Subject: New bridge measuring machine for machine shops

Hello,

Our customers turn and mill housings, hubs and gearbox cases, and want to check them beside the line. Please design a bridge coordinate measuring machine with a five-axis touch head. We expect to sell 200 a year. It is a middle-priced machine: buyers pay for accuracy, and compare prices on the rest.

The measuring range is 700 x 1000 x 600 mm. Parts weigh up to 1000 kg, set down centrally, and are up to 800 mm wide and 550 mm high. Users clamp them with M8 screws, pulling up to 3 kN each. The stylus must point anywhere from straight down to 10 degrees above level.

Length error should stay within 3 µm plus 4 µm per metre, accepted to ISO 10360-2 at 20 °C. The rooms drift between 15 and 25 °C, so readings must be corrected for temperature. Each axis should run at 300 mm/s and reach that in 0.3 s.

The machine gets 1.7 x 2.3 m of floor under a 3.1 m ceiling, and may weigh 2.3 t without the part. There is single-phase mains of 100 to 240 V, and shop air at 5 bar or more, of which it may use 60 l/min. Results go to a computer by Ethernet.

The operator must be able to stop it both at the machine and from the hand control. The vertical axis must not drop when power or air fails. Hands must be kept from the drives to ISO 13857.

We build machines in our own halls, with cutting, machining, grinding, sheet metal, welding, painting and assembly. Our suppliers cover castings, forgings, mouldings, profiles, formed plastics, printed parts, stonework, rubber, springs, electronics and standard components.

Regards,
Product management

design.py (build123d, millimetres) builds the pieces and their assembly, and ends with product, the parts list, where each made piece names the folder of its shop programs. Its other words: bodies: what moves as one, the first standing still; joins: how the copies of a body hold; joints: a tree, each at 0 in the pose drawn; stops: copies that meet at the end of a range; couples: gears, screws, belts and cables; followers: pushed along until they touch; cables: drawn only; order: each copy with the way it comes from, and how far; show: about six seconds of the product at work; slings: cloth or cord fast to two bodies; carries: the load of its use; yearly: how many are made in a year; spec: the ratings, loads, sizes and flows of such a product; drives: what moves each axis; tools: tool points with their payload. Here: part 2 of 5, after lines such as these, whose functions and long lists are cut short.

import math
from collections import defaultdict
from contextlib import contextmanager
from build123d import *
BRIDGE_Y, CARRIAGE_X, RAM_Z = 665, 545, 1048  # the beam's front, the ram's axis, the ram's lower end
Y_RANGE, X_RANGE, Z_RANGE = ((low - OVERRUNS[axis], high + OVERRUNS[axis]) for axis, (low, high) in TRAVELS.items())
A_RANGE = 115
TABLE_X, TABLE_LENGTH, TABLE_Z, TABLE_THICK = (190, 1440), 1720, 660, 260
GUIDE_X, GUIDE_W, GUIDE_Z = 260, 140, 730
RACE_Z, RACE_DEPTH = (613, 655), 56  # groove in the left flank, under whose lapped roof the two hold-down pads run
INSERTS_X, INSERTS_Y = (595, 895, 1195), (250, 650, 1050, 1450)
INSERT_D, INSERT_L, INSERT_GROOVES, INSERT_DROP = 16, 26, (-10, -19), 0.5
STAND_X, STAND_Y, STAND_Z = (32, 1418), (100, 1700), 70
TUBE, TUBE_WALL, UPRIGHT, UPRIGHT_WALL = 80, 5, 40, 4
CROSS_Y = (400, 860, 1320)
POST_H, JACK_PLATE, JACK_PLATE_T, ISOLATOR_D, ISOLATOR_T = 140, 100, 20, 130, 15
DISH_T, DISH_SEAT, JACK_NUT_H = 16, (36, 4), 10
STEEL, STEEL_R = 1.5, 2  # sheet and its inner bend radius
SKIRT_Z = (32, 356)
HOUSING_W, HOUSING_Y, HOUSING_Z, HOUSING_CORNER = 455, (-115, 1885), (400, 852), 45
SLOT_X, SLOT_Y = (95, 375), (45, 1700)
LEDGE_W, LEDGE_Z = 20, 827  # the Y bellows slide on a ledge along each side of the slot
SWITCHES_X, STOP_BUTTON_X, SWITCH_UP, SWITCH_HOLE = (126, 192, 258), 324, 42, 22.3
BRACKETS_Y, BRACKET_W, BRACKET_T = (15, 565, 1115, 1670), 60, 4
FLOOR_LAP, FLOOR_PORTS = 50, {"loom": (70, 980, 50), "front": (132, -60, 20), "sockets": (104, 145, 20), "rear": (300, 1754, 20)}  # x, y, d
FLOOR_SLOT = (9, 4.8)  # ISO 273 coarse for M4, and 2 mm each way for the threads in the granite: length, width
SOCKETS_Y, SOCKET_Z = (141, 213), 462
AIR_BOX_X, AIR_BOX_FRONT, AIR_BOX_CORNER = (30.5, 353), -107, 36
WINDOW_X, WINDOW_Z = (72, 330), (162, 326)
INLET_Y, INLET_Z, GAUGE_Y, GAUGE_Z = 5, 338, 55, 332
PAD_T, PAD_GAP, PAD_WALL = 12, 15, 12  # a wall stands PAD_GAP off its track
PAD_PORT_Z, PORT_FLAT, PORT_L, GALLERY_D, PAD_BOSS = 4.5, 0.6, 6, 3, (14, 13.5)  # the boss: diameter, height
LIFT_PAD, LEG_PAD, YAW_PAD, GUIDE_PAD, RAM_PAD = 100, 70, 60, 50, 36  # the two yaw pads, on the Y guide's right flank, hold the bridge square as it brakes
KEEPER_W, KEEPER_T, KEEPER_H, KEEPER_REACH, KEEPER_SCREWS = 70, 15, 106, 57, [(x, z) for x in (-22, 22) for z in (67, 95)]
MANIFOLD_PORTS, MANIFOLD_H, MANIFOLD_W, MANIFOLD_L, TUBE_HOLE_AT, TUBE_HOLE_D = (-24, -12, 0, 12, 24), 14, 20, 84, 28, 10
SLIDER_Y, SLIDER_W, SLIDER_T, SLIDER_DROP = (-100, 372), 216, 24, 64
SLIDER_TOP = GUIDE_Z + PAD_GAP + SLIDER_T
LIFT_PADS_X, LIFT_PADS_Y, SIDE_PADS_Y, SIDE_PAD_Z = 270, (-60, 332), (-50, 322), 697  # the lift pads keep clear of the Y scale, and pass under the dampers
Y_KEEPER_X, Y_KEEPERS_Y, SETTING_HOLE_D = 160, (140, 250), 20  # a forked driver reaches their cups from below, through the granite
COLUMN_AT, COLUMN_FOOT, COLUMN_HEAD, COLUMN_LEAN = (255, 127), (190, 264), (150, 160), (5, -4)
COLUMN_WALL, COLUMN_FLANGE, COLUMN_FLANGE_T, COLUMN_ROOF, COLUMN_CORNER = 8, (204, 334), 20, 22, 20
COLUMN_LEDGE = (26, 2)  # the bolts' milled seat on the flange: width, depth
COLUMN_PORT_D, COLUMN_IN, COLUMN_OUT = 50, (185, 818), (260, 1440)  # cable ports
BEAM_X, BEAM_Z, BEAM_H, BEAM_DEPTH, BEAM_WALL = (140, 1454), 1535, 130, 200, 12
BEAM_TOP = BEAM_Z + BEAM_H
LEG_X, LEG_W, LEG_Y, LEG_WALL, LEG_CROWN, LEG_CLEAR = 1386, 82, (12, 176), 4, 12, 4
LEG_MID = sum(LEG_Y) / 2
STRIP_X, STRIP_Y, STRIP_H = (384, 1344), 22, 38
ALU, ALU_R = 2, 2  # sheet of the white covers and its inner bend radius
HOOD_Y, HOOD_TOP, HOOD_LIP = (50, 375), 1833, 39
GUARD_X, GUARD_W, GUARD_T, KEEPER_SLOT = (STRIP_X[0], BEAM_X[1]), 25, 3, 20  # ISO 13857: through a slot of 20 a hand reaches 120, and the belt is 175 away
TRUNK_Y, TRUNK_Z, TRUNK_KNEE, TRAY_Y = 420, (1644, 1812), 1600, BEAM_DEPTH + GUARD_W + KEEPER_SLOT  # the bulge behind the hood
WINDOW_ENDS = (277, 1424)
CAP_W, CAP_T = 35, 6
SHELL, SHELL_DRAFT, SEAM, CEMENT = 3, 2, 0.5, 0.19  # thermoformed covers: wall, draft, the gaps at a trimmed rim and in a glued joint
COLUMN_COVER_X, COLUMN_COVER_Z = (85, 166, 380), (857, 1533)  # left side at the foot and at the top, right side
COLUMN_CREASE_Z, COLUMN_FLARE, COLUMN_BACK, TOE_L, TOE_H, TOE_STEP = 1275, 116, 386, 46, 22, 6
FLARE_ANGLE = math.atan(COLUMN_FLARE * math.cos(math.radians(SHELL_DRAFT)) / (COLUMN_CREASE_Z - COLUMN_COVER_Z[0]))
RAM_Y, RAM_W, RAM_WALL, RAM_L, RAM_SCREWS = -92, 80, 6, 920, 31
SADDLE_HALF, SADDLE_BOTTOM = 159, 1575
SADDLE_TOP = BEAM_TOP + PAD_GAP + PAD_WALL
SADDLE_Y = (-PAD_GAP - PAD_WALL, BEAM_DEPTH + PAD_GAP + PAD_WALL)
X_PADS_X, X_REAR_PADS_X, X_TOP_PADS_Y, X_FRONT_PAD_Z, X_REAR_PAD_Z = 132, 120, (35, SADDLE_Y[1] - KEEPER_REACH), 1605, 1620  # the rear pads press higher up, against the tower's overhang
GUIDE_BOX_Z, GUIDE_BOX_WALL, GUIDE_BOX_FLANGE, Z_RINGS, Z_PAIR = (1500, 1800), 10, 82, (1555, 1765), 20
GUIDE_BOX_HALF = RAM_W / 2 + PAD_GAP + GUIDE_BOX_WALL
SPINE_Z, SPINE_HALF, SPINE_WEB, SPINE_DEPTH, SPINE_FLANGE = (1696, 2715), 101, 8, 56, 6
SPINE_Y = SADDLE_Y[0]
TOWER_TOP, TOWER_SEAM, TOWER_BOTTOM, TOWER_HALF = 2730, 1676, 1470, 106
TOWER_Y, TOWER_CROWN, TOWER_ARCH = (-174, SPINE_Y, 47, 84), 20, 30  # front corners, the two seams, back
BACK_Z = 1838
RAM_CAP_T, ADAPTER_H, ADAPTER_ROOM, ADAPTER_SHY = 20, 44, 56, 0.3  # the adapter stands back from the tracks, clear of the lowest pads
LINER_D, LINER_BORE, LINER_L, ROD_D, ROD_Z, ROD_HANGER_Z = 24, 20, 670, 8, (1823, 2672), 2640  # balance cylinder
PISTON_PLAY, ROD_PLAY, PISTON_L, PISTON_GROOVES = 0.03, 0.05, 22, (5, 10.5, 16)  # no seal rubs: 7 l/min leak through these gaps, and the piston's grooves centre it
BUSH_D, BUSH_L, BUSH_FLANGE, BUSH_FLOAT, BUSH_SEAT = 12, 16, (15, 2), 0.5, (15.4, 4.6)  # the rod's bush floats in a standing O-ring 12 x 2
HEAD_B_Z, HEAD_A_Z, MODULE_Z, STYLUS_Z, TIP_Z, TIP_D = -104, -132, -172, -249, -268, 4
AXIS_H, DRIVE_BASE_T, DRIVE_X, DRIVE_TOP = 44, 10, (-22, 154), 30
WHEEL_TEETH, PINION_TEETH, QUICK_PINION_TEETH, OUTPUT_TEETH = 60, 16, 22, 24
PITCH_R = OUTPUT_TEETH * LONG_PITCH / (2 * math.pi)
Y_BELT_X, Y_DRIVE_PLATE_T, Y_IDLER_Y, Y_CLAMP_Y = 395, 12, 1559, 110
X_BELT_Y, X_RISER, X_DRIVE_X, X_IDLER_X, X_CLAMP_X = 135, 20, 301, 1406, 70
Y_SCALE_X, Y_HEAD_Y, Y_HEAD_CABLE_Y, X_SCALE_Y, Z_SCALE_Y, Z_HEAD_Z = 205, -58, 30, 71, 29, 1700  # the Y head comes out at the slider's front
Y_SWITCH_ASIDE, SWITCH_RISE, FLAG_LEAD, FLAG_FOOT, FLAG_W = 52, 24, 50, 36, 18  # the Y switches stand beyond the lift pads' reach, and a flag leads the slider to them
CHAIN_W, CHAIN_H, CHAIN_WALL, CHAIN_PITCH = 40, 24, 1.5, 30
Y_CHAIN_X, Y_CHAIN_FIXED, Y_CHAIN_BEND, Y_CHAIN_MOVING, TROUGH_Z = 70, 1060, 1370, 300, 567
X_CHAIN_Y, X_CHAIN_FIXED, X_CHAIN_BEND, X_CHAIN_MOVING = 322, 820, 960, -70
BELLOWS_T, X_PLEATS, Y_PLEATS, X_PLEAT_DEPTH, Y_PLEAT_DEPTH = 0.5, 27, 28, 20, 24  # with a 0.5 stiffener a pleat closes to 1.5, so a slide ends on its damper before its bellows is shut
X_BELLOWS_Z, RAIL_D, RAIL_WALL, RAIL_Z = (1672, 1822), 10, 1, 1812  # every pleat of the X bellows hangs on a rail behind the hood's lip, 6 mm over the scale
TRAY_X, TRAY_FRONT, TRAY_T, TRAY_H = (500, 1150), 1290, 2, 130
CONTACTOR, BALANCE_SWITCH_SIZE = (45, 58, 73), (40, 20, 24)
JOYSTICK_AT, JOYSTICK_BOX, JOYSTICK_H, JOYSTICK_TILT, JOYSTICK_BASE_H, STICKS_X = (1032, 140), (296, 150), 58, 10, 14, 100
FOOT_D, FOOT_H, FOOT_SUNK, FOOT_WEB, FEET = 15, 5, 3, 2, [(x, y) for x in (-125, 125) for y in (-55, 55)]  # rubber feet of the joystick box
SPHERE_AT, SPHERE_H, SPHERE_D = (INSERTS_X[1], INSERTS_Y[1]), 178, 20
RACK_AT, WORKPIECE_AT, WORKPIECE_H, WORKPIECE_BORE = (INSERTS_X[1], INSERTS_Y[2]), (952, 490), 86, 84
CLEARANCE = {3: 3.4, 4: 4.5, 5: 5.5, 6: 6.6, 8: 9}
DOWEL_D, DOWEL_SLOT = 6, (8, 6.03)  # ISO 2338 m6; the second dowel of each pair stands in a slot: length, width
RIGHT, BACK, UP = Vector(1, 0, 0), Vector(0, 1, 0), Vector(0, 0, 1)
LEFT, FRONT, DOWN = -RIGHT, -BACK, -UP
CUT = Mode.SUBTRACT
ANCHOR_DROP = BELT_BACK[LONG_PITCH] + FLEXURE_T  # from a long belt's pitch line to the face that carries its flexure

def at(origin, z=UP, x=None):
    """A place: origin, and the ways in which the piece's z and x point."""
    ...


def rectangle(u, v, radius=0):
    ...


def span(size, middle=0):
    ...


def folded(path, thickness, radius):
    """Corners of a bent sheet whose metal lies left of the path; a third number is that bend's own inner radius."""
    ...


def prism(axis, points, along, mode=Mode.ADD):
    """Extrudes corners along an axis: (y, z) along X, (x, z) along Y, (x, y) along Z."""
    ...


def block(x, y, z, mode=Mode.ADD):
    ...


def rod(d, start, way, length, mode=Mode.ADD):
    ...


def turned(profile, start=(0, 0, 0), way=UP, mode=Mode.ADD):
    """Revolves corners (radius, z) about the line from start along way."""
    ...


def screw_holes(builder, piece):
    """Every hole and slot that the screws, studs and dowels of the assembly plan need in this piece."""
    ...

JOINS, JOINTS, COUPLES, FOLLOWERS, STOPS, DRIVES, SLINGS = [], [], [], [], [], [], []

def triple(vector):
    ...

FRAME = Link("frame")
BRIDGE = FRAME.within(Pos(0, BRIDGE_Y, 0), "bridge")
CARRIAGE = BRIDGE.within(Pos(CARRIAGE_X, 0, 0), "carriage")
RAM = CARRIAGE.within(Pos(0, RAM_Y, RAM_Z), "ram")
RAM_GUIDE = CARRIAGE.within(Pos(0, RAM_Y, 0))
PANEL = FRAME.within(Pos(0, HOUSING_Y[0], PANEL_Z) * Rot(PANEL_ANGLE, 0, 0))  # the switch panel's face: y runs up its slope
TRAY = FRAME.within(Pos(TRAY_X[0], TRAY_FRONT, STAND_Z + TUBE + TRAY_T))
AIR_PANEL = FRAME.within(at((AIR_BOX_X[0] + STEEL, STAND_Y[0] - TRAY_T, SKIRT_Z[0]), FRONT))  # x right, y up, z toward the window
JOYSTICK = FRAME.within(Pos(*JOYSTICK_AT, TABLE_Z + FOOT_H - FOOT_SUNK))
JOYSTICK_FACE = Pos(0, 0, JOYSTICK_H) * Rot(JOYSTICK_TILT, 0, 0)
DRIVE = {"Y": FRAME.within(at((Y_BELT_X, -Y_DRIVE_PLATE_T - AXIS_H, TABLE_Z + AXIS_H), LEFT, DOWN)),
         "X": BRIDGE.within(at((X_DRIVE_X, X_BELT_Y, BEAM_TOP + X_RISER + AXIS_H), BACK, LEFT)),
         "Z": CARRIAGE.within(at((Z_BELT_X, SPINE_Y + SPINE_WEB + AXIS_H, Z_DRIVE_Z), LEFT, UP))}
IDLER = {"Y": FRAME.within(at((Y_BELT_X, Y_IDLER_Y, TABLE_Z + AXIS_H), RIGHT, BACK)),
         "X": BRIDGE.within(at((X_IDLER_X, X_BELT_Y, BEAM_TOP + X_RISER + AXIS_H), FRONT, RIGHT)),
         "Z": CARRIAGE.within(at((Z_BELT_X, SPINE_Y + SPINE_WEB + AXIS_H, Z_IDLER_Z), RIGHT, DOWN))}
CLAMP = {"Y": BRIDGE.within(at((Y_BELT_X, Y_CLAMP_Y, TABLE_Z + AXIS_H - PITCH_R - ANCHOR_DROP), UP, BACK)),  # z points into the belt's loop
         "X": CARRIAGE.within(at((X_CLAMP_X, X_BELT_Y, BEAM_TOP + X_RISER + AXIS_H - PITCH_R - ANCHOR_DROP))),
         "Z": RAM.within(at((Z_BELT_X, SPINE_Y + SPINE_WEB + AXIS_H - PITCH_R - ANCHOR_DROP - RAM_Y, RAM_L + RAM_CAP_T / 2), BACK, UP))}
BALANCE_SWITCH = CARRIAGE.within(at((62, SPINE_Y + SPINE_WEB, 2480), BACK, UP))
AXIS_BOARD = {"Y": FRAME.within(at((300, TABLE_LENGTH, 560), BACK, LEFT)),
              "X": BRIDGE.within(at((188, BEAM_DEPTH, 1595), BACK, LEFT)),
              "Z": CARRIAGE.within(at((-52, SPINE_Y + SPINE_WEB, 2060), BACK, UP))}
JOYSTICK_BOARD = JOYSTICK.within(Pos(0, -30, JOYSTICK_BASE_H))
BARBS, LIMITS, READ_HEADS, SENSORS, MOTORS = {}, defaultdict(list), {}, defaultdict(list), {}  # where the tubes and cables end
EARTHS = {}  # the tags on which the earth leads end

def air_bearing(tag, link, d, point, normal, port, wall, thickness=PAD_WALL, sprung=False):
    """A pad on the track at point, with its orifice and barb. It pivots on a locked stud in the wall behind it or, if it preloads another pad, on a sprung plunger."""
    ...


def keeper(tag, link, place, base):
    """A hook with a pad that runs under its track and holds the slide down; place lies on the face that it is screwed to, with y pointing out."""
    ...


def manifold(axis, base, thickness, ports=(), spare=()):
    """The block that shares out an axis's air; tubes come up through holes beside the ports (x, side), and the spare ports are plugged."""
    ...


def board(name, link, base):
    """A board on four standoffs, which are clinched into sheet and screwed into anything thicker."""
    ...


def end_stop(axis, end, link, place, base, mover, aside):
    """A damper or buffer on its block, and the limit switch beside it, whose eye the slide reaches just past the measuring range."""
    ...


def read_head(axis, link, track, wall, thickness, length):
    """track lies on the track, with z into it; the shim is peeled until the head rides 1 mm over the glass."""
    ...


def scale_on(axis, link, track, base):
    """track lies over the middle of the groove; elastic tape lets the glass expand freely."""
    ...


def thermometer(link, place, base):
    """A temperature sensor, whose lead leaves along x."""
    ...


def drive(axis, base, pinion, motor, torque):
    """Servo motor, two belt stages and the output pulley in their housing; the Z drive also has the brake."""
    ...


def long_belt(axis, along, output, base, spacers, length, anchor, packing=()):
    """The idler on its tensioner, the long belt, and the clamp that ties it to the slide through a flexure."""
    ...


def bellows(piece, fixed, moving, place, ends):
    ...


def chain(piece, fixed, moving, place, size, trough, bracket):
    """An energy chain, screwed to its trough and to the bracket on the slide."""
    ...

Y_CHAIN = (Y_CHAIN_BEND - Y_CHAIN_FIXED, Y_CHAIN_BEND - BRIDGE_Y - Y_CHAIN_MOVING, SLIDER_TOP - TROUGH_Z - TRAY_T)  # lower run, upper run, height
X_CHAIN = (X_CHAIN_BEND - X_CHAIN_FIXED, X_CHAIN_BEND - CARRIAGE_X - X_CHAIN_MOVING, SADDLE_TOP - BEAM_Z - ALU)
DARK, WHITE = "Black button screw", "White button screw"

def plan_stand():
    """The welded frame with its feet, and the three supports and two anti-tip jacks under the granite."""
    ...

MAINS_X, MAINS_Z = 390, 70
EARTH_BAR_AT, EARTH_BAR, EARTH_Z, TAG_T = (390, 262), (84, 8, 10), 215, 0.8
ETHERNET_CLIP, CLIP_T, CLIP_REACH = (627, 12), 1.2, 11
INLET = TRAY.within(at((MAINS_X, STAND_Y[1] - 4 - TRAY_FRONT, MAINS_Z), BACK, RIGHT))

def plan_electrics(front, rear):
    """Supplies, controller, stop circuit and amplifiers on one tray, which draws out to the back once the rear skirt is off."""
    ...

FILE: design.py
AIR_UNIT_W, AIR_PITCH, G14 = 40, 50, (13.16, 1.337)  # ISO 228 G1/4: diameter, pitch
AIR_UNITS = {name: 68 + k * AIR_PITCH for k, name in enumerate(("Air filter", "Mist separator", "Bearing regulator", "Pressure switch", "Balance regulator"))}  # x on the air panel
ELBOW_H, ELBOW_REACH, FITTING_H = 14.5, 21, 19  # of the push-in fittings
AIR_LINE = (262, 62)  # height and stand-off of the line through them
AIR_PORTS = [(AIR_UNITS["Pressure switch"], AIR_LINE[0]), (AIR_UNITS["Balance regulator"] + AIR_UNIT_W / 2 + ELBOW_H, AIR_LINE[0]), (AIR_UNITS["Pressure switch"], 190)]  # bearing air, balance air, the switch's lead
FITTINGS = {name: (piece, AIR_PANEL.within(at(Vector(AIR_UNITS[unit], *AIR_LINE) + way * AIR_UNIT_W / 2, way, toward))) for name, piece, unit, way, toward in (
    ("inlet", "Push-in elbow 6", "Air filter", LEFT, UP), ("gauge", "Push-in elbow 4", "Air filter", DOWN, LEFT),
    ("bearings", "Push-in fitting 6", "Pressure switch", DOWN, RIGHT), ("balance", "Push-in elbow 6", "Balance regulator", RIGHT, DOWN))}


def plan_base(sides, ends, uprights):
    """Air unit behind its window, and the skirts."""
    panel = AIR_PANEL.sheet("Air panel")
    for point in AIR_PORTS:
        AIR_PANEL.grommet(panel, "Grommet 12", (*point, 0), UP, 12, TRAY_T)
    AIR_PANEL.screws(5, 8, [(x, y, 0) for x in (100, 290) for y in (58, 98)], DOWN, TRAY_T, [panel], ends[0])
    units = {}
    with AIR_PANEL.aside("air set", UP, 30):  # screwed together with thread sealant
        for name, x in AIR_UNITS.items():
            if units:
                AIR_PANEL.put("Nipple", at((x - AIR_PITCH / 2, *AIR_LINE), RIGHT), RIGHT, 15)
            units[x] = AIR_PANEL.put(name, (x, AIR_LINE[0], 0), RIGHT, 15)
        for piece, seat in FITTINGS.values():
            seat.put(piece, travel=10)
    for x, unit in units.items():
        AIR_PANEL.screws(4, 8, [(x + dx, AIR_LINE[0] + 40, 3) for dx in (-12, 12)], DOWN, 3, [unit], panel, clinch=TRAY_T)
    with FRAME.aside("air box", FRONT, 220):
        box = FRAME.sheet("Air box")
        JOINS.append([FRAME.put("Air box lid"), box, "weld"])  # stitched inside
        FRAME.put("Window", (sum(WINDOW_X) / 2, AIR_BOX_FRONT, sum(WINDOW_Z) / 2), FRONT)
        for x, z in ((WINDOW_X[0], WINDOW_Z[0] + 16), (WINDOW_X[0], WINDOW_Z[1] - 16), (WINDOW_X[1], sum(WINDOW_Z) / 2)):
            x += 14 if x == WINDOW_X[0] else -14
            clip = FRAME.put("Window clip", at((x, AIR_BOX_FRONT - 3, z), FRONT), FRONT)
            FRAME.screws(3, 8, [(x, AIR_BOX_FRONT - 5, z)], BACK, 5, [clip, "Window-1"], box, DARK, clinch=STEEL)
        for name, y, z in (("Air inlet", INLET_Y, INLET_Z), ("Inlet gauge", GAUGE_Y, GAUGE_Z)):
            side = FRAME.within(at((AIR_BOX_X[0], y, z), LEFT, UP))
            side.put(name)
            side.hole(box, (0, 0, 0), DOWN, 12.2, STEEL)
            side.put("Panel nut M12", (0, 0, -STEEL - 3), DOWN, 15)
    for x, way in zip(AIR_BOX_X, (RIGHT, LEFT)):
        FRAME.screws(4, 6, [(x, STAND_Y[0] - 15, z) for z in (70, 280)], way, STEEL, [box], panel, DARK, clinch=TRAY_T)
    low, high = STAND_Z + TUBE / 2, SKIRT_Z[1] - 30
    for i, way in ((0, RIGHT), (1, LEFT)):
        x = STAND_X[i] - way.X * STEEL
        skirt = FRAME.sheet("Side skirt", at((STAND_X[i], sum(STAND_Y) / 2, 0), UP, way), -way)
        EARTHS[("left", "right")[i]] = FRAME.stud(skirt, (x, sum(STAND_Y) / 2, EARTH_Z), way, STEEL, "Earth tag", TAG_T, DOWN)
        FRAME.screws(4, 6, [(x, y, low) for y in span(1200, sum(STAND_Y) / 2) + span(400, sum(STAND_Y) / 2)], way, STEEL, [skirt], sides[i], DARK)
        for j in (0, 1):
            FRAME.screws(4, 6, [(x, STAND_Y[j] + (0.5 - j) * UPRIGHT, high)], way, STEEL, [skirt], uprights[i, j], DARK)
    for j, name, way in ((0, "Front skirt", BACK), (1, "Rear skirt", FRONT)):
        y = STAND_Y[j] - way.Y * STEEL
        skirt = FRAME.sheet(name, (0, STAND_Y[j], 0), -way)
        EARTHS[name] = FRAME.stud(skirt, (STAND_X[1] - 160, y, EARTH_Z), way, STEEL, "Earth tag", TAG_T, DOWN)
        FRAME.screws(4, 6, [(x, y, low) for x in (*span(600, sum(STAND_X) / 2), STAND_X[1] - 130, *([STAND_X[0] + 130] * j))], way, STEEL, [skirt], ends[j], DARK)
        for i in (0, 1)[1 - j:]:
            FRAME.screws(4, 6, [(STAND_X[i] + (0.5 - i) * UPRIGHT, y, high + 12)], way, STEEL, [skirt], uprights[i, j], DARK)
    JOINS.append([INLET.put("Mains plug"), "Mains inlet-1", "press"])  # its sprung contacts hold it, and it pulls out by hand


SLIDER_MID, SLIDER_HALF = sum(SLIDER_Y) / 2, (SLIDER_Y[1] - SLIDER_Y[0]) / 2
ANCHOR_PAD_X = GUIDE_X + SLIDER_W / 2 - 4


def plan_table(isolators):
    """The granite with its inserts and everything that is fixed to it."""
    granite = FRAME.put("Granite", (TABLE_X[0], 0, TABLE_Z - TABLE_THICK), UP, 100)
    JOINS.extend([granite, isolator, "rests"] for isolator in isolators)
    inserts = {(x, y): FRAME.copy("Table insert", (x, y, TABLE_Z - INSERT_DROP)) for x in INSERTS_X for y in INSERTS_Y}
    FRAME.step(list(inserts.values()), UP, 30)
    JOINS.extend([insert, granite, "glue"] for insert in inserts.values())  # epoxy
    scale_on("Y", FRAME, at((Y_SCALE_X, BRIDGE_Y + Y_HEAD_Y + sum(Y_RANGE) / 2, GUIDE_Z), UP, BACK), granite)
    for y, z in ((500, 590), (1200, 602)):
        thermometer(FRAME, at((TABLE_X[0], y, z), LEFT, BACK), granite)
    board("Axis board", AXIS_BOARD["Y"], granite)
    under = TABLE_Z - TABLE_THICK
    floor = FRAME.sheet("Housing floor", (0, 0, under), DOWN, 25)
    for x, y, d in FLOOR_PORTS.values():
        FRAME.grommet(floor, f"Grommet {d}", (x, y, under), UP, d, STEEL)
    for y in Y_KEEPERS_Y:
        for copy in (floor, granite):
            FRAME.hole(copy, (Y_KEEPER_X + KEEPER_REACH, BRIDGE_Y + y, under - STEEL), UP, SETTING_HOLE_D, RACE_Z[0] - under + STEEL)
    ends = span(TABLE_LENGTH - FLOOR_LAP, TABLE_LENGTH / 2)
    points = [(TABLE_X[0] + FLOOR_LAP / 2, y) for y in ends + span((TABLE_LENGTH - FLOOR_LAP) / 3, TABLE_LENGTH / 2)] + [(HOUSING_W - FLOOR_LAP / 2, y) for y in ends]
    heads = [(*p, under - STEEL) for p in points]
    FRAME.hole_and_slots(floor, heads, UP, CLEARANCE[4], FLOOR_SLOT, STEEL)
    FRAME.screws(4, 10, heads, UP, STEEL, [], granite, DARK)
    brackets = []
    for y in BRACKETS_Y:
        outer = FRAME.put("Housing bracket", (0, y, 0), LEFT)
        FRAME.screws(6, 16, [(TABLE_X[0] - BRACKET_T, y + 22, z) for z in (450, 540)], RIGHT, BRACKET_T, [outer], granite)
        for z in (450, 540):
            FRAME.hole(outer, (STEEL, y + 22, z), RIGHT, 12, BRACKET_T)  # for the key
        inner = FRAME.put("Inner bracket", (HOUSING_W - STEEL, y, TABLE_Z))
        FRAME.screws(6, 16, [(HOUSING_W - 22, y + dy, TABLE_Z + BRACKET_T) for dy in (12, 36)], DOWN, BRACKET_T, [inner], granite)
        brackets.append((outer, inner))
    trough = FRAME.sheet("Chain trough", (Y_CHAIN_X, Y_CHAIN_FIXED - 20, TROUGH_Z))
    for k in (2, 3):
        FRAME.screws(4, 6, [(Y_CHAIN_X + 29, BRACKETS_Y[k] + 18, TROUGH_Z + TRAY_T)], DOWN, TRAY_T, [trough], brackets[k][0])
    for y in JOYSTICK_CLIPS[1]:
        clip = FRAME.within(at((JOYSTICK_CLIPS[0] + CLIP_REACH, y, under), DOWN, RIGHT))
        clip.screws(4, 10, [(0, 0, 2 * CLIP_T)], DOWN, 2 * CLIP_T, [clip.put("Cable clip 5", travel=10)], granite, DARK)
    plate = FRAME.put("Y drive plate", at((Y_BELT_X, 0, TABLE_Z + AXIS_H), FRONT), FRONT)
    FRAME.screws(8, 25, [(Y_BELT_X - 115, -Y_DRIVE_PLATE_T, TABLE_Z + AXIS_H - drop) for drop in (5, 70, 135)], BACK, Y_DRIVE_PLATE_T, [plate], granite)
    return granite, inserts, brackets, trough, drive("Y", plate, PINION_TEETH, "Y motor", 0.32)


def plan_bridge(granite, trough, output):
    """The slider on its eight pads, the column on it, and the leg on the ninth."""
    with BRIDGE.aside("slider", UP, 100):
        slider = BRIDGE.put("Slider", (GUIDE_X, SLIDER_MID, GUIDE_Z))
        for end, inward in enumerate((BACK, FRONT)):
            air_bearing(f"Y lift {end}", BRIDGE, LIFT_PAD, (LIFT_PADS_X, LIFT_PADS_Y[end], GUIDE_Z), UP, inward, slider)
            for side, way, d in (("left", LEFT, GUIDE_PAD), ("right", RIGHT, YAW_PAD)):
                air_bearing(f"Y {side} {end}", BRIDGE, d, (GUIDE_X + way.X * GUIDE_W / 2, SIDE_PADS_Y[end], SIDE_PAD_Z), way, inward, slider, sprung=side == "left")
        read_head("Y", BRIDGE, at((Y_SCALE_X, Y_HEAD_Y, GUIDE_Z), DOWN, BACK), slider, SLIDER_T, 30)
        BRIDGE.hole(slider, (Y_SCALE_X, Y_HEAD_CABLE_Y, SLIDER_TOP), DOWN, TUBE_HOLE_D, SLIDER_T + 1)
        manifold("Y", slider, SLIDER_T, [(x, -1) for x in MANIFOLD_PORTS[1:4]] + [(x, 1) for x in MANIFOLD_PORTS], [(MANIFOLD_PORTS[0], -1)])
        anchor = CLAMP["Y"].put("Y belt anchor", way=FRONT)
        BRIDGE.screws(5, 16, [(ANCHOR_PAD_X + 8, Y_CLAMP_Y + y, 702) for y in (-7, 7)], LEFT, 8, [anchor], slider)
    for k, y in enumerate(Y_KEEPERS_Y):  # by its weight alone the bridge would rock as it speeds up; with them it bears 2.5 m/s2
        keeper(f"Y under {k}", BRIDGE, at((Y_KEEPER_X, y, RACE_Z[1] - PAD_GAP), UP, BACK), slider)
    long_belt("Y", BACK, output, granite, [], 30, anchor)
    for end, way in zip(Y_RANGE, (BACK, FRONT)):
        y = BRIDGE_Y + SLIDER_MID + end - way.Y * SLIDER_HALF
        end_stop("Y", end, FRAME, at((GUIDE_X, y, GUIDE_Z), UP, way), granite, slider, RIGHT * Y_SWITCH_ASIDE)
    bracket = BRIDGE.put("Y chain bracket", (Y_CHAIN_X - CHAIN_W / 2, Y_CHAIN_MOVING, SLIDER_TOP))
    BRIDGE.screws(5, 12, [(x, Y_CHAIN_MOVING + 15, SLIDER_TOP + BRACKET_T) for x in (170, 200)], DOWN, BRACKET_T, [bracket], slider)
    chain("Y chain", FRAME, BRIDGE, at((Y_CHAIN_X, Y_CHAIN_FIXED, TROUGH_Z + TRAY_T), UP, BACK), Y_CHAIN, trough, bracket)
    plates = []
    for y, way in zip(SLIDER_Y, (RIGHT, LEFT)):
        flag = BRIDGE.within(at((GUIDE_X + Y_SWITCH_ASIDE, y, SLIDER_TOP), UP, way))
        flag.screws(4, 10, [(0, v, ALU) for v in (12, 28)], DOWN, ALU, [flag.put("Switch flag")], slider)
        end = BRIDGE.within(at((sum(SLOT_X) / 2, y, SLIDER_TOP), UP, way))
        plates.append(end.put("Y bellows plate"))
        end.screws(4, 10, [(x, 15, ALU) for x in (-45, 45)], DOWN, ALU, plates[-1:], slider)
    foot = BRIDGE.within(Pos(*COLUMN_AT, SLIDER_TOP))
    column = foot.put("Column", travel=60)
    bolts = span(COLUMN_FLANGE[1] - 32)
    foot.dowels([(-32, bolts[0], 0), (32, bolts[1], 0)], DOWN, column, COLUMN_FLANGE_T, slider)
    seat = COLUMN_FLANGE_T - COLUMN_LEDGE[1]
    foot.screws(8, 30, [(x, y, seat) for x in (-64, 0, 64) for y in bolts], DOWN, seat, [column], slider)
    with BRIDGE.aside("leg", UP, 60):
        shoe = BRIDGE.put("Leg foot", (LEG_X, LEG_MID, TABLE_Z + PAD_GAP))
        air_bearing("Y leg", BRIDGE, LEG_PAD, (LEG_X, LEG_MID, TABLE_Z), UP, Vector(-0.4, 0.9, 0).normalized(), shoe)  # set to a gauge on the bench; the slider's studs square the bridge
        leg = BRIDGE.put("Leg", (LEG_X, 0, TABLE_Z + LEG_CLEAR), UP, 60)
        for way in (LEFT, RIGHT):
            BRIDGE.screws(5, 16, [(LEG_X - way.X * LEG_W / 2, LEG_MID + y, TABLE_Z + PAD_GAP + PAD_WALL / 2) for y in (-20, 20)], way, LEG_WALL + 0.1, [leg], shoe, WHITE)
    return plates, column, leg


Z_TUBE_HOLES = 44  # from a ram pad's middle to the hole that its tube leaves by
LEG_BOLTS_Y, LEG_DOWELS_Y = (LEG_Y[0] + 14, LEG_Y[1] - 11), (LEG_Y[0] + 30, LEG_Y[1] - 27)
HEAD_BOLTS_X, HEAD_BOLTS_Y, HEAD_DOWELS_Y = (208, 312), (62, 172), (150, 80)  # in the column's head
BEAM_CABLES_Y, BEAM_PORT = 122, (290, 1600)  # leads drop into the beam's rear cell, and leave it by a port


def plan_beam(column, leg):
    """The carriage slides on to the beam from its end; the beam is then set on the dowels of column and leg, and bolted."""
    dowels = {column: [(x, y, BEAM_Z) for x, y in zip(HEAD_BOLTS_X, HEAD_DOWELS_Y)], leg: [(LEG_X, y, BEAM_Z) for y in LEG_DOWELS_Y]}
    for into, points in dowels.items():
        BRIDGE.dowels(points, DOWN, None, BEAM_WALL, into)
    with BRIDGE.aside("beam", UP, 60):
        beam = BRIDGE.put("Beam", (BEAM_X[0], 0, BEAM_Z))
        for points in dowels.values():
            BRIDGE.hole_and_slots(beam, points, UP, DOWEL_D, DOWEL_SLOT, BEAM_WALL)
        scale_on("X", BRIDGE, at((CARRIAGE_X + sum(X_RANGE) / 2, X_SCALE_Y, BEAM_TOP)), beam)
        for x in (550, 1150):
            thermometer(BRIDGE, at((x, BEAM_DEPTH / 2 - 2, BEAM_TOP), UP, BACK), beam)
            BRIDGE.hole(beam, (x, BEAM_CABLES_Y, BEAM_TOP), DOWN, 14, BEAM_WALL)
        guard = BRIDGE.put("Slot guard", (GUARD_X[0], BEAM_DEPTH, BEAM_Z), BACK, 20)
        BRIDGE.screws(4, 8, [(x, BEAM_DEPTH + GUARD_T, BEAM_Z + 15) for length in (990, 330) for x in span(length, sum(GUARD_X) / 2)], FRONT, GUARD_T, [guard], beam, WHITE)
        with CARRIAGE.aside("saddle", LEFT, 600):
            saddle = CARRIAGE.put("Saddle", (0, 0, BEAM_TOP))
            for side, way in (("left", LEFT), ("right", RIGHT)):
                air_bearing("X top " + side, CARRIAGE, GUIDE_PAD, (way.X * X_PADS_X, X_TOP_PADS_Y[0], BEAM_TOP), UP, -way, saddle)
                air_bearing("X front " + side, CARRIAGE, GUIDE_PAD, (way.X * X_PADS_X, 0, X_FRONT_PAD_Z), FRONT, -way, saddle)
                air_bearing("X rear " + side, CARRIAGE, GUIDE_PAD, (way.X * X_REAR_PADS_X, BEAM_DEPTH, X_REAR_PAD_Z), BACK, UP, saddle, sprung=True)
            air_bearing("X top rear", CARRIAGE, GUIDE_PAD, (0, X_TOP_PADS_Y[1], BEAM_TOP), UP, LEFT, saddle)
            keeper("X under", CARRIAGE, Pos(0, SADDLE_Y[1], BEAM_Z - PAD_GAP), saddle)  # against the tower's overhang
            read_head("X", CARRIAGE, at((0, X_SCALE_Y, BEAM_TOP), DOWN), saddle, PAD_WALL, 20)
            CARRIAGE.hole(saddle, (36, X_SCALE_Y, SADDLE_TOP), DOWN, TUBE_HOLE_D, PAD_WALL + 1)
            manifold("X", saddle, PAD_WALL, [(x, side) for x in MANIFOLD_PORTS[1:] for side in (-1, 1)], [(MANIFOLD_PORTS[0], side) for side in (-1, 1)])
    floor = BEAM_Z + BEAM_WALL
    for points, into in (([(x, y) for x in HEAD_BOLTS_X for y in HEAD_BOLTS_Y], column), ([(LEG_X, y) for y in LEG_BOLTS_Y], leg)):
        BRIDGE.screws(8, 25, [(*p, floor) for p in points], DOWN, BEAM_WALL, [beam], into)
        for point in points:
            BRIDGE.hole(beam, (*point, BEAM_TOP), DOWN, 15, BEAM_WALL)  # for the screw and its key
    for x in (GUIDE_X, LEG_X - 20):
        BRIDGE.hole(beam, (x, BEAM_CABLES_Y, BEAM_Z), UP, 14, BEAM_WALL)  # for the tube to the leg's pad
    strip = BRIDGE.put("Red strip", (STRIP_X[0], STRIP_Y, BEAM_Z), DOWN, 20)
    BRIDGE.screws(4, 10, [(x, STRIP_Y + 15, BEAM_Z - 3) for x in span(840, sum(STRIP_X) / 2) + span(280, sum(STRIP_X) / 2)], UP, 3, [strip], beam)
    plate = BRIDGE.put("X drive plate", (X_DRIVE_X, X_BELT_Y, BEAM_TOP))
    BRIDGE.screws(6, 30, [(X_DRIVE_X - x, X_BELT_Y - 8, BEAM_TOP + X_RISER) for x in (40, 130)], DOWN, X_RISER, [plate], beam)
    output = drive("X", plate, QUICK_PINION_TEETH, "XZ motor", 0.19)
    riser = IDLER["X"].put("Idler riser", (0, -AXIS_H, 0), BACK)
    packing = CLAMP["X"].put("X belt anchor")
    long_belt("X", RIGHT, output, beam, [riser], 45, saddle, [(packing, X_ANCHOR_T)])
    for end, way, y, aside in zip(X_RANGE, (RIGHT, LEFT), (BEAM_DEPTH / 2, 172), (22, -31)):
        x = CARRIAGE_X + end - way.X * SADDLE_HALF
        end_stop("X", end, BRIDGE, at((x, y, BEAM_TOP), UP, way), beam, saddle, BACK * aside)
        LIMITS["X"][-1].hole(beam, (30, 0, 0), DOWN, 10, BEAM_WALL)
    BRIDGE.hole(beam, (BEAM_PORT[0], BEAM_DEPTH, BEAM_PORT[1]), FRONT, 20, BEAM_WALL)
    board("Axis board", AXIS_BOARD["X"], beam)
    return beam, saddle


X_ANCHOR_T = BEAM_TOP + X_RISER + AXIS_H - PITCH_R - ANCHOR_DROP - SADDLE_TOP
Z_STOP_X, Z_SWITCH_X, Z_SCALE_Z = -60, -26, Z_HEAD_Z - RAM_Z - sum(Z_RANGE) / 2
HEAD_CABLE_AT, HEAD_PORT = (22, -16), (82, 2170)  # the glands that hold its loop: in the ram's cap, and in the spine
RAM_VENT_AT, RAM_VENT_D = (-22, -16), 5.5  # in the cap: the ram breathes, and lets out what leaks past the piston


def plan_ram(saddle):
    """Ram guide with ten pads, the ram with its balance cylinder, the spine with the Z drive, and the head."""
    half, wall = GUIDE_BOX_HALF, GUIDE_BOX_WALL
    corners = [(x, y) for x in span(2 * RAM_SCREWS) for y in span(2 * RAM_SCREWS)]
    with RAM_GUIDE.aside("ram guide", FRONT, 60):  # the ram goes in, and all ten pads are set, on the bench, where each stud can be reached
        guide = RAM_GUIDE.put("Ram guide", (0, 0, GUIDE_BOX_Z[0]))
        for ring, (z, inward) in enumerate(zip(Z_RINGS, (UP, DOWN))):
            for side, way in (("left", LEFT), ("right", RIGHT)):
                for tag, point, normal in ((f"Z front {side} {ring}", Vector(way.X * Z_PAIR, -RAM_W / 2, z), FRONT), (f"Z {side} {ring}", Vector(way.X * RAM_W / 2, 0, z), way)):
                    air_bearing(tag, RAM_GUIDE, RAM_PAD, point, normal, inward, guide, wall)
                    RAM_GUIDE.hole(guide, point + inward * Z_TUBE_HOLES + normal * (PAD_GAP + wall), -normal, TUBE_HOLE_D, wall)
            way = (LEFT, RIGHT)[ring]
            air_bearing(f"Z rear {ring}", RAM_GUIDE, RAM_PAD, (0, RAM_W / 2, z), BACK, way, guide, wall)
            RAM_GUIDE.hole(guide, (way.X * half, RAM_W / 2 + PAD_PORT_Z, z), -way, TUBE_HOLE_D, wall)
        read_head("Z", RAM_GUIDE, at((RAM_W / 2, Z_SCALE_Y, Z_HEAD_Z), LEFT, UP), guide, wall, 20)
        manifold("Z", guide, wall)
        RAM_GUIDE.screws(4, 10, [(x, half + ALU, z) for x in span(2 * GUIDE_BOX_FLANGE - 16) for z in (1512, 1560)], FRONT, ALU, [RAM_GUIDE.put("Chin plate", (0, half, TOWER_BOTTOM), BACK)], guide, WHITE)
        for y, z in ((16, 1650), (30, 1740)):
            thermometer(RAM_GUIDE, at((-half, y, z), LEFT, UP), guide)
        with RAM.aside("ram", UP, 900):
            ram = RAM.put("Ram")
            scale_on("Z", RAM, at((RAM_W / 2, Z_SCALE_Y, Z_SCALE_Z), RIGHT, UP), ram)
            with RAM.aside("balance cylinder", UP, LINER_L):
                cap = RAM.put("Ram cap", (0, 0, RAM_L))
                JOINS.append([RAM.put("Cylinder liner", (0, 0, RAM_L + 10 - LINER_L), DOWN), cap, "glue"])  # retaining compound
                with RAM_GUIDE.aside("piston", DOWN, 1400):
                    RAM_GUIDE.put("Balance rod", (0, 0, ROD_Z[0]))
                    RAM_GUIDE.put("Rod nut", (0, 0, ROD_Z[0] + PISTON_L - 12), DOWN, 20)
                    RAM_GUIDE.put("Piston", (0, 0, ROD_Z[0] - 12), DOWN, 20)
                RAM.put("Gland ring", (0, 0, RAM_L + RAM_CAP_T - (BUSH_SEAT[1] + BUSH_FLANGE[1]) / 2), UP, 720)
                RAM.put("Rod bush", (0, 0, RAM_L + RAM_CAP_T), UP, 720)
                gland = RAM.put("Seal plate", (0, 0, RAM_L + RAM_CAP_T), UP, 720)
                RAM.screws(3, 8, [(0, y, RAM_L + RAM_CAP_T + 2) for y in (-12, 12)], DOWN, 2, [gland], cap)
                RAM.put("Cable gland", (*HEAD_CABLE_AT, RAM_L + RAM_CAP_T), UP, 12)
            RAM.screws(5, 30, [(*p, RAM_L + RAM_CAP_T) for p in corners], DOWN, RAM_CAP_T, [cap], ram)
    flange = span(2 * GUIDE_BOX_FLANGE - 16)
    RAM_GUIDE.dowels([(x, half, 1632) for x in flange], BACK, guide, wall, saddle)
    RAM_GUIDE.screws(6, 20, [(x, half - wall, z) for x in flange for z in (1600, 1664)], BACK, wall, [guide], saddle)
    with CARRIAGE.aside("spine", BACK, 50):
        spine = CARRIAGE.put("Spine", (0, SPINE_Y, SPINE_Z[0]))
        for end, way, face in zip(Z_RANGE, (UP, DOWN), (0, RAM_CAP_T)):
            z = RAM_Z + RAM_L + end + face
            end_stop("Z", end, CARRIAGE, at((Z_STOP_X, SPINE_Y, z), FRONT, way), spine, cap, RIGHT * (Z_SWITCH_X - Z_STOP_X))
        CARRIAGE.put("Cable gland", at((HEAD_PORT[0], SPINE_Y + SPINE_WEB, HEAD_PORT[1]), BACK), BACK, 12)
    RAM_GUIDE.screws(6, 18, [(x, half - wall, z) for x in flange for z in (1715, 1788)], BACK, wall, [guide], spine)
    RAM_GUIDE.put("Rod nut", (0, 0, ROD_HANGER_Z - 13.6), UP, 50)
    RAM_GUIDE.put("Rod washer", (0, 0, ROD_HANGER_Z - 9.6), UP, 50)
    RAM_GUIDE.put("Damping ring", (0, 0, ROD_HANGER_Z - 8), UP, 50)
    hanger = CARRIAGE.put("Rod hanger", (0, SPINE_Y, ROD_HANGER_Z), UP, 50)
    CARRIAGE.screws(6, 16, [(x, SPINE_Y - 10, ROD_HANGER_Z + z) for x, z in ((-17, 24), (17, 24), (17, 48))], BACK, 10, [hanger], spine)
    for piece, z in (("Damping ring", 10), ("Rod washer", 18), ("Rod nut", 19.6), ("Rod nut", 23.6)):
        RAM_GUIDE.put(piece, (0, 0, ROD_HANGER_Z + z), UP, 30)
    RAM_GUIDE.put("Barb", (0, 0, ROD_Z[1]), UP, 10)
    long_belt("Z", UP, drive("Z", spine, QUICK_PINION_TEETH, "XZ motor", 0.19), spine, [], 25, cap)
    board("Axis board", AXIS_BOARD["Z"], spine)
    BALANCE_SWITCH.screws(3, 30, [(14 * side, 6 * side, BALANCE_SWITCH_SIZE[2]) for side in (-1, 1)], DOWN, BALANCE_SWITCH_SIZE[2], [BALANCE_SWITCH.put("Balance switch", travel=10)], spine)
    yoke, swivel = RAM.within(body="head yoke"), RAM.within(Pos(0, 0, HEAD_A_Z), "head swivel")
    with RAM.aside("head", DOWN, 40):
        adapter = RAM.put("Head adapter")
        head = [RAM.copy("Head body", (0, 0, -ADAPTER_H)), yoke.copy("Head yoke", (0, 0, HEAD_A_Z)), swivel.copy("Head swivel")]
        RAM.step(head, DOWN, 20)
        RAM.screws(4, 16, [(x, y, 10 - ADAPTER_H) for x in (-16, 16) for y in (-16, 16)], DOWN, 10, [adapter], head[0])
    RAM.screws(5, 50, [(*p, 6 - ADAPTER_H) for p in corners], UP, ADAPTER_H - 6, [adapter], ram, travel=130)
    yoke.hinge("B", RAM, (0, 0, HEAD_B_Z))
    swivel.hinge("A", yoke, axis=BACK, range=[-A_RANGE, A_RANGE], after={"X": 150})  # nearer the column, the controller keeps the stylus from swinging into its cover
    # The head's maker gives no torques; these are estimates: a level stylus asks 0.05 N m, and speeding it up to three turns a second 0.06 more
    DRIVES.extend({"joint": joint, "by": parts, "rated": 0.1, "peak": 0.2, "speed": 1080} for joint, parts in (("B", head[:2]), ("A", head[1:])))
    return guide, spine


BLOCK = (20, 20, 30)  # glued into the formed covers: out from the wall, in from the rim, long
COVER_STANDOFFS, COVER_STANDOFFS_Y = {1042: 35, 1290: 40}, (80, 165)  # height on the column: length
BACK_STANDOFFS = [(x, z) for x in (-72, 72) for z in (1950, 2440)]
BACK_STANDOFF_L = TOWER_Y[3] - SHELL - SPINE_Y - SPINE_WEB
X_BELLOWS_Y, CHIN_SCREWS_Z = (56, 78), 1490


def cover_block(link, origin, inward, rim, shell):
    """A block glued inside a formed cover's wall, flush with its rim; gives the block and the place of its screw."""
    seat = link.within(at(origin, rim, inward))
    copy = seat.put("Cover block", way=UP, travel=25)
    JOINS.append([copy, shell, "glue"])  # solvent cement
    return copy, Vector(origin) + inward * 14

def plan_covers(beam, saddle, column, guide, spine):
    """The white covers of column, beam and tower, and the bellows in the beam's window."""
    right, inset = COLUMN_COVER_X[2], SHELL / math.cos(math.radians(SHELL_DRAFT))
    for z, length in COVER_STANDOFFS.items():
        for y in COVER_STANDOFFS_Y:
            BRIDGE.hole(column, (right - length, y, z), LEFT, 4, 10, True)
            BRIDGE.put(f"Cover standoff {length}", at((right - length, y, z), RIGHT), RIGHT, 15)
    with BRIDGE.aside("column cover", LEFT, 320):
        shell = BRIDGE.put("Column cover")
        foot = Pos(right, -COLUMN_FLARE - CEMENT, COLUMN_COVER_Z[0]) * Rot(0, 0, -SHELL_DRAFT)
        JOINS.append([BRIDGE.put("Column crown", foot * Rot(-math.degrees(FLARE_ANGLE), 0, 0), FRONT), shell, "glue"])
        JOINS.append([BRIDGE.put("Column toe", foot, FRONT), shell, "glue"])
        blocks = [cover_block(BRIDGE, (right, y, z), way, RIGHT, shell) for y, z, way in ((inset, 1470, BACK), (inset, 1310, BACK), (COLUMN_BACK - inset, 1470, FRONT), (COLUMN_BACK - inset, 920, FRONT))]
    side = BRIDGE.put("Column side", way=FRONT, travel=560)
    BRIDGE.screws(4, 8, [(right + ALU, y, z) for z in COVER_STANDOFFS for y in COVER_STANDOFFS_Y], LEFT, ALU, [side], None, WHITE)
    for copy, point in blocks:
        BRIDGE.screws(4, 12, [point + RIGHT * ALU], LEFT, ALU, [side], copy, WHITE)
    cloths, ends, middle = [], [], sum(X_BELLOWS_Y) / 2
    for name, way in (("Left X bellows", LEFT), ("Right X bellows", RIGHT)):
        edge = CARRIAGE.within(at((way.X * SADDLE_HALF, middle, SADDLE_TOP), UP, way))
        plate = edge.put("X bellows plate")
        edge.screws(4, 10, [(-14, y, ALU) for y in (-7, 7)], DOWN, ALU, [plate], saddle)
        cloths.append(bellows(name, BRIDGE, CARRIAGE, at((way.X * SADDLE_HALF, middle, 0), UP, way), [plate]))
    for x, name, way, cloth, window in zip(BEAM_X, ("Left end plate", "Right end plate"), (RIGHT, LEFT), cloths, WINDOW_ENDS):
        if ends:  # the rail goes through both bellows, and the second end plate shuts it in
            BRIDGE.put("Bellows rail", at((sum(BEAM_X) / 2, middle, RAIL_Z), RIGHT), RIGHT, BEAM_X[1] - BEAM_X[0])
        ends.append(BRIDGE.sheet(name, (x, 0, 0), -way, 160))
        BRIDGE.hole(ends[-1], (window, middle, RAIL_Z), -way, RAIL_D + 0.2, ALU)
        JOINS.append([cloth, ends[-1], "glue"])
        BRIDGE.screws(5, 16, [(x - way.X * ALU, y, z) for y in (80, 184) for z in span(BEAM_H - BEAM_WALL, BEAM_Z + BEAM_H / 2)], way, ALU, ends[-1:], beam, WHITE)
        cap = BRIDGE.put("Beam cap", at((x, 0, BEAM_Z + BEAM_H / 2), UP * way.X, way), -way)
        BRIDGE.screws(4, 16, [(x - way.X * CAP_T, BEAM_WALL / 2, z) for z in span(80, BEAM_Z + BEAM_H / 2)], way, CAP_T, [cap], beam, WHITE)
    trunk = BRIDGE.sheet("Beam back", way=BACK, travel=160)
    BRIDGE.grommet(trunk, "Edge trim", (COLUMN_OUT[0] + 20, X_CHAIN_Y, BEAM_Z + ALU), UP)
    rims = (BEAM_X[0] + 12, BEAM_X[1] - 12)
    for x, end in zip(rims, ends):
        BRIDGE.screws(4, 6, [(x, TRUNK_Y, z) for z in (1675, 1785)], FRONT, ALU, [trunk], end, WHITE, clinch=ALU)
    bracket = CARRIAGE.put("X chain bracket", (X_CHAIN_MOVING, X_CHAIN_Y, SADDLE_TOP))
    CARRIAGE.screws(5, 12, [(X_CHAIN_MOVING + 15, y, SADDLE_TOP + BRACKET_T) for y in (180, 204)], DOWN, BRACKET_T, [bracket], saddle)
    chain("X chain", BRIDGE, CARRIAGE, at((X_CHAIN_FIXED, X_CHAIN_Y, BEAM_Z + ALU)), X_CHAIN, trunk, bracket)
    hood = BRIDGE.put("Hood", travel=60)
    for x, end in zip(rims, ends):
        BRIDGE.screws(4, 6, [(x, y, HOOD_TOP) for y in (100, 330)], DOWN, ALU, [hood], end, WHITE, clinch=ALU)
    with CARRIAGE.aside("tower front", FRONT, 200):
        shell = CARRIAGE.put("Tower front", (0, 0, TOWER_SEAM))
        blocks = [cover_block(CARRIAGE, (-way.X * (TOWER_HALF - inset), TOWER_Y[1], z), way, BACK, shell) for way in (LEFT, RIGHT) for z in (1880, 2600)]
    for copy, point in blocks:
        CARRIAGE.screws(4, 20, [point + BACK * (SPINE_Y + SPINE_WEB - TOWER_Y[1])], FRONT, SPINE_Y + SPINE_WEB - TOWER_Y[1], [spine], copy)
    for way in (LEFT, RIGHT):
        middle = sum(TOWER_Y[1:3]) / 2
        band = CARRIAGE.put("Tower side", at((-way.X * (SPINE_HALF + ALU), middle, TOWER_TOP), UP, way), -way, 110)
        CARRIAGE.screws(3, 8, [(-way.X * (SPINE_HALF + ALU), middle, z) for z in (1900, 2290, 2680)], way, ALU, [band], spine, WHITE)
    for x, z in BACK_STANDOFFS:
        CARRIAGE.hole(spine, (x, SPINE_Y + SPINE_WEB, z), FRONT, 4, 9, True)
        CARRIAGE.put("Back standoff", at((x, SPINE_Y + SPINE_WEB, z), BACK), BACK, 15)
    back = CARRIAGE.put("Tower back", (0, TOWER_Y[2], BACK_Z), BACK)
    CARRIAGE.screws(4, 10, [(x, TOWER_Y[3] - 0.8, z) for x, z in BACK_STANDOFFS], FRONT, SHELL - 0.8, [back], None, DARK)
    with CARRIAGE.aside("carriage cover", FRONT, 260):
        chin = CARRIAGE.put("Tower chin", (0, 0, TOWER_BOTTOM))
        blocks = [cover_block(CARRIAGE, (-way.X * (TOWER_HALF - inset), TOWER_Y[1], CHIN_SCREWS_Z), way, BACK, chin) for way in (LEFT, RIGHT)]
        for name, way in (("Left wing", LEFT), ("Right wing", RIGHT)):
            JOINS.append([CARRIAGE.put(name, Pos(way.X * (TOWER_HALF + CEMENT), TOWER_Y[1], 0) * Rot(0, 0, -way.X * SHELL_DRAFT), way), chin, "glue"])
    for copy, point in blocks:
        CARRIAGE.screws(4, 12, [point + BACK * ALU], FRONT, ALU, ["Chin plate-1"], copy, WHITE)


def plan_housing(brackets, plates):
    """The dark housing over the Y guide, with the switch panel and the two bellows."""
    left = FRAME.put("Housing side", way=LEFT, travel=110)
    inner = FRAME.put("Housing inner side", way=RIGHT, travel=110)
    for y in SOCKETS_Y:
        side = FRAME.within(at((0, y, SOCKET_Z), LEFT))
        side.put("Sensor socket")
        side.hole(left, (0, 0, 0), DOWN, 12.2, STEEL)
        side.put("Panel nut M12", (0, 0, -STEEL - 3), DOWN, 15)
    with FRAME.aside("housing front", FRONT, 180):
        front = FRAME.put("Housing front")
        deck = FRAME.put("Switch panel")
        JOINS.append([deck, front, "weld"])  # TIG, ground flush
        for x, name in zip((*SWITCHES_X, STOP_BUTTON_X), ("Key switch", "Push button", "Push button", "Stop button")):
            PANEL.put(name, (x, SWITCH_UP, 0), UP, 60)
            PANEL.hole(deck, (x, SWITCH_UP, 0), DOWN, SWITCH_HOLE, STEEL)
            PANEL.put("Panel nut M22", (x, SWITCH_UP, -STEEL - 5), DOWN, 45)
    with FRAME.aside("housing rear", BACK, 200):
        rear = FRAME.put("Housing rear")
        lid = FRAME.put("Rear deck")
        JOINS.append([lid, rear, "weld"])
    for k, (y, (outer, angle)) in enumerate(zip(BRACKETS_Y, brackets)):
        for dy in (15, 45)[k in (1, 2):]:
            end = front if y + dy < SLOT_Y[0] else rear if y + dy > SLOT_Y[1] else None
            FRAME.screws(4, 6, [(0, y + dy + 3, z) for z in (490, 800)], RIGHT, STEEL, [end or left], outer, DARK)
            FRAME.screws(4, 6, [(HOUSING_W, y + dy + 3, z) for z in (700, 800)], LEFT, STEEL, [end or inner], angle, DARK)
    for name, y, way, ends in (("Front Y bellows", SLIDER_Y[0], FRONT, [plates[0], deck]), ("Rear Y bellows", SLIDER_Y[1], BACK, [plates[1], lid])):
        bellows(name, FRAME, BRIDGE, at((sum(SLOT_X) / 2, y, LEDGE_Z + Y_PLEAT_DEPTH / 2), UP, way), ends)


JOYSTICK_PARTS = [("Joystick", (-STICKS_X, 8)), ("Joystick", (STICKS_X, 8)), ("Small stop button", (42, 44)), ("Speed knob", (-44, 44))]
JOYSTICK_BOSSES = [(x, y) for x in (-68, 68) for y in (-56, 20)]
KEYPAD, KEYPAD_Y = (112, 72), -20
JOYSTICK_PORT, JOYSTICK_CLIPS = (100, JOYSTICK_BOX[1] / 2, JOYSTICK_BASE_H + 8), (1330, (330, 1400))  # its cable's gland, and the clips under the table


def plan_accessories(granite, inserts):
    """The stylus, and what stands on the table: reference sphere, module rack, a workpiece and the joystick box."""
    swivel = RAM.within(body="head swivel")
    JOINS.append([swivel.put("Probe module", (0, 0, MODULE_Z), DOWN, 10), "Head swivel-1", "magnet"])
    swivel.put("Stylus", (0, 0, STYLUS_Z), DOWN, 10)
    FRAME.put("Sphere post", (*SPHERE_AT, TABLE_Z))
    FRAME.put("Reference sphere", (*SPHERE_AT, TABLE_Z + SPHERE_H))
    rack = FRAME.put("Module rack", (*RACK_AT, TABLE_Z))
    FRAME.screws(8, 25, [(*RACK_AT, TABLE_Z + 12)], DOWN, 12, [rack], None)
    JOINS.append([FRAME.put("Workpiece", (*WORKPIECE_AT, TABLE_Z)), granite, "rests"])
    with JOYSTICK.aside("joystick box", UP, 40):
        base = JOYSTICK.put("Joystick base")
        board("Joystick board", JOYSTICK_BOARD, base)
        with JOYSTICK.aside("joystick lid", UP, 60):
            lid = JOYSTICK.put("Joystick lid")
            for boss in JOYSTICK_BOSSES:
                JOYSTICK.hole(lid, (*boss, JOYSTICK_BASE_H), UP, 5, 10)
                JOINS.append([JOYSTICK.put("Lid insert", at((*boss, JOYSTICK_BASE_H), DOWN), DOWN, 12), lid, "press"])  # knurled, and melted in
            JOYSTICK.hole(lid, JOYSTICK_PORT, FRONT, 12.2, SHELL)
            JOYSTICK.put("Cable gland", at(JOYSTICK_PORT, BACK), BACK, 12)
            JOYSTICK.put("Gland nut", at(Vector(JOYSTICK_PORT) + FRONT * SHELL, FRONT), FRONT, 10)
            face = JOYSTICK.within(JOYSTICK_FACE)
            for name, place in JOYSTICK_PARTS:
                face.put(name, (*place, 0), UP, 45)
                face.hole(lid, (*place, 0), DOWN, SWITCH_HOLE if name == "Joystick" else 12.2, SHELL)
                face.put(*(("Panel nut M22", (*place, -SHELL - 5)) if name == "Joystick" else ("Panel nut M12", (*place, -SHELL - 3))), DOWN, 30)
            JOINS.append([face.put("Keypad", (0, KEYPAD_Y, -1)), lid, "glue"])
        JOYSTICK.screws(4, 16, [(*p, 5) for p in JOYSTICK_BOSSES], UP, JOYSTICK_BASE_H - 5, [base], None)
        feet = [JOYSTICK.put("Rubber foot", (*point, FOOT_SUNK), DOWN, 5) for point in FEET]
        JOYSTICK.screws(3, 8, [(*point, FOOT_SUNK - FOOT_WEB) for point in FEET], UP, FOOT_WEB, [], base, DARK)
        JOINS.extend([foot, granite, "rests"] for foot in feet)


def plan():
    for name, on, moves, point, way, travel in (("Y", FRAME, BRIDGE, (GUIDE_X, SLIDER_MID, GUIDE_Z), BACK, Y_RANGE),
                                                ("X", BRIDGE, CARRIAGE, (0, BEAM_DEPTH / 2, BEAM_Z + BEAM_H / 2), RIGHT, X_RANGE),
                                                ("Z", CARRIAGE, RAM, (0, 0, sum(Z_RINGS) / 2 - RAM_Z), UP, Z_RANGE)):
        JOINTS.append({"name": name, "type": "slide", "on": on.body, "moves": moves.body, "at": triple(moves.point(point)), "axis": triple(way), "range": list(travel)})
    sides, ends, crosses, uprights, isolators = plan_stand()
    plan_electrics(crosses[CROSS_Y[2]], ends[1])
    granite, inserts, brackets, trough, output = plan_table(isolators)
    plates, column, leg = plan_bridge(granite, trough, output)
    beam, saddle = plan_beam(column, leg)
    guide, spine = plan_ram(saddle)
    plan_housing(brackets, plates)
    plan_base(sides, ends, uprights)
    plan_covers(beam, saddle, column, guide, spine)
    plan_accessories(granite, inserts)


plan()


# ---------------------------------------------------------------- stand and dark covers


def stand_tube(piece, size, wall, axis, along):
    with BuildPart() as tube:
        prism(axis, rectangle(span(size), span(size), 2 * wall), along)
        prism(axis, rectangle(span(size - 2 * wall), span(size - 2 * wall), wall), along, CUT)
        screw_holes(tube, piece)
    return tube.part


def make_side_tube():
    return stand_tube("Side tube", TUBE, TUBE_WALL, "X", span(STAND_Y[1] - STAND_Y[0]))


def make_end_tube():
    return stand_tube("End tube", TUBE, TUBE_WALL, "X", span(STAND_X[1] - STAND_X[0] - 2 * TUBE))


def make_cross_tube():
    return stand_tube("Cross tube", TUBE, TUBE_WALL, "X", span(STAND_X[1] - STAND_X[0] - 2 * TUBE))


def make_corner_upright():
    return stand_tube("Corner upright", UPRIGHT, UPRIGHT_WALL, "Z", (0, SKIRT_Z[1] - 4 - STAND_Z - TUBE))


def make_post():
    return stand_tube("Post", TUBE, TUBE_WALL, "Z", (0, POST_H))


def make_jack_plate():
    with BuildPart() as plate:
        block(span(JACK_PLATE), span(JACK_PLATE), (0, JACK_PLATE_T))
        rod(20, (0, 0, 0), UP, JACK_PLATE_T, CUT)  # M20
    return plate.part


def make_support_dish():
    (recess, seat), thick, r = DISH_SEAT, DISH_T, ISOLATOR_D / 2 - 1
    with BuildPart() as dish:
        turned([(0, 0), (r - 1, 0), (r, -1), (r, 1 - thick), (r - 1, -thick), (recess / 2, -thick), (recess / 2, seat - thick), (0, seat - thick)])  # the recess takes the bolt's head
    return dish.part


def make_electrics_tray():
    width, depth = TRAY_X[1] - TRAY_X[0], STAND_Y[1] - 4 - TRAY_FRONT
    with BuildPart() as tray:
        prism("X", folded([(0, -TRAY_T), (depth, -TRAY_T), (depth, TRAY_H)], TRAY_T, STEEL_R), (0, width))
        prism("Y", rectangle(span(28, MAINS_X), span(48, MAINS_Z), 2), (depth - TRAY_T, depth), CUT)  # IEC 60320 C14 inlet with switch and fuse
        screw_holes(tray, "Electrics tray")
    return tray.part


def skirt_section(inward):
    """A skirt with a stiffening return at top and bottom; inward is 1 or -1."""
    path = [(18 * inward, SKIRT_Z[1]), (-STEEL * inward, SKIRT_Z[1]), (-STEEL * inward, SKIRT_Z[0]), (18 * inward, SKIRT_Z[0])]
    return folded(path[::inward], STEEL, STEEL_R)


def make_side_skirt():
    length = STAND_Y[1] - STAND_Y[0]
    with BuildPart() as skirt:
        prism("Y", skirt_section(1), span(length))
        for y in span(length):
            for z in SKIRT_Z:
                block((-STEEL, 20), span(40, y), span(2 * (STEEL + STEEL_R), z), CUT)  # room for the returns of the other skirts
        screw_holes(skirt, "Side skirt")
    return skirt.part


def make_front_skirt():
    with BuildPart() as skirt:
        prism("X", skirt_section(1), (AIR_BOX_X[1] + 3, STAND_X[1]))
        screw_holes(skirt, "Front skirt")
    return skirt.part


def make_rear_skirt():
    with BuildPart() as skirt:
        prism("X", skirt_section(-1), STAND_X)
        prism("Y", rectangle(span(76, TRAY_X[0] + MAINS_X), span(84, STAND_Z + TUBE + TRAY_T + MAINS_Z), 6), (0, STEEL), CUT)  # mains inlet
        for x in (*range(540, 800, 20), *range(1020, 1160, 20)):
            prism("Y", rectangle(span(7, x), (200, 290), 3.5), (0, STEEL), CUT)  # vents
        screw_holes(skirt, "Rear skirt")
    return skirt.part


def make_air_panel():
    width = AIR_BOX_X[1] - AIR_BOX_X[0] - 2 * STEEL
    with BuildPart() as panel:
        prism("Y", folded([(0, 24), (0, -TRAY_T), (width, -TRAY_T), (width, 24)], TRAY_T, STEEL_R), (0, 318))
        screw_holes(panel, "Air panel")
    return panel.part


def make_air_box():
    (left, right), back = AIR_BOX_X, STAND_Y[0] - TRAY_T
    with BuildPart() as box:
        prism("Z", folded([(left, back), (left, AIR_BOX_FRONT, AIR_BOX_CORNER - STEEL), (right, AIR_BOX_FRONT), (right, back)], STEEL, STEEL_R), (SKIRT_Z[0], SKIRT_Z[1] - STEEL))
        prism("Y", rectangle((WINDOW_X[0] + 20, WINDOW_X[1] - 20), (WINDOW_Z[0] + 6, WINDOW_Z[1] - 6), 4), (AIR_BOX_FRONT, AIR_BOX_FRONT + STEEL), CUT)
        screw_holes(box, "Air box")
    return box.part


def make_air_box_lid():
    (left, right), back = AIR_BOX_X, STAND_Y[0] - TRAY_T
    with BuildPart() as lid:
        prism("Z", [(left, back), (left, AIR_BOX_FRONT, AIR_BOX_CORNER), (right, AIR_BOX_FRONT, STEEL + STEEL_R), (right, back)], (SKIRT_Z[1] - STEEL, SKIRT_Z[1]))
    return lid.part


def make_window():
    with BuildPart() as window:
        prism("Y", rectangle(span(WINDOW_X[1] - WINDOW_X[0]), span(WINDOW_Z[1] - WINDOW_Z[0]), 3), (-3, 0))
        screw_holes(window, "Window")
    return window.part


def make_window_clip():
    with BuildPart() as clip:
        prism("Z", rectangle(span(22), span(26), 3), (0, 2))
        screw_holes(clip, "Window clip")
    return clip.part


def make_housing_bracket():
    bend, low, top, t = 2 * BRACKET_T, 430, 818, BRACKET_T
    left, right = STEEL + bend, TABLE_X[0] - bend
    with BuildPart() as bracket:
        prism("Y", [(left, low), (right, low), (right, TROUGH_Z - bend), (35, TROUGH_Z - bend, 8), (35, top, 4), (left, top)], (0, t))
        prism("Z", folded([(STEEL, BRACKET_W), (STEEL, 0), (left + 1, 0)], t, t), (low, top))  # carries the housing's side
        prism("Z", folded([(right - 1, 0), (TABLE_X[0], 0), (TABLE_X[0], 36)], t, t), (low, TROUGH_Z - bend - 4))  # lies on the granite
        prism("X", folded([(30, TROUGH_Z), (0, TROUGH_Z), (0, TROUGH_Z - bend - 1)], t, t), (48, 125))  # carries the chain trough
        screw_holes(bracket, "Housing bracket")
    return bracket.part


def make_inner_bracket():
    with BuildPart() as bracket:
        prism("Y", folded([(-34, 0), (0, 0), (0, 160)], BRACKET_T, BRACKET_T), (0, BRACKET_W))
        screw_holes(bracket, "Inner bracket")
    return bracket.part
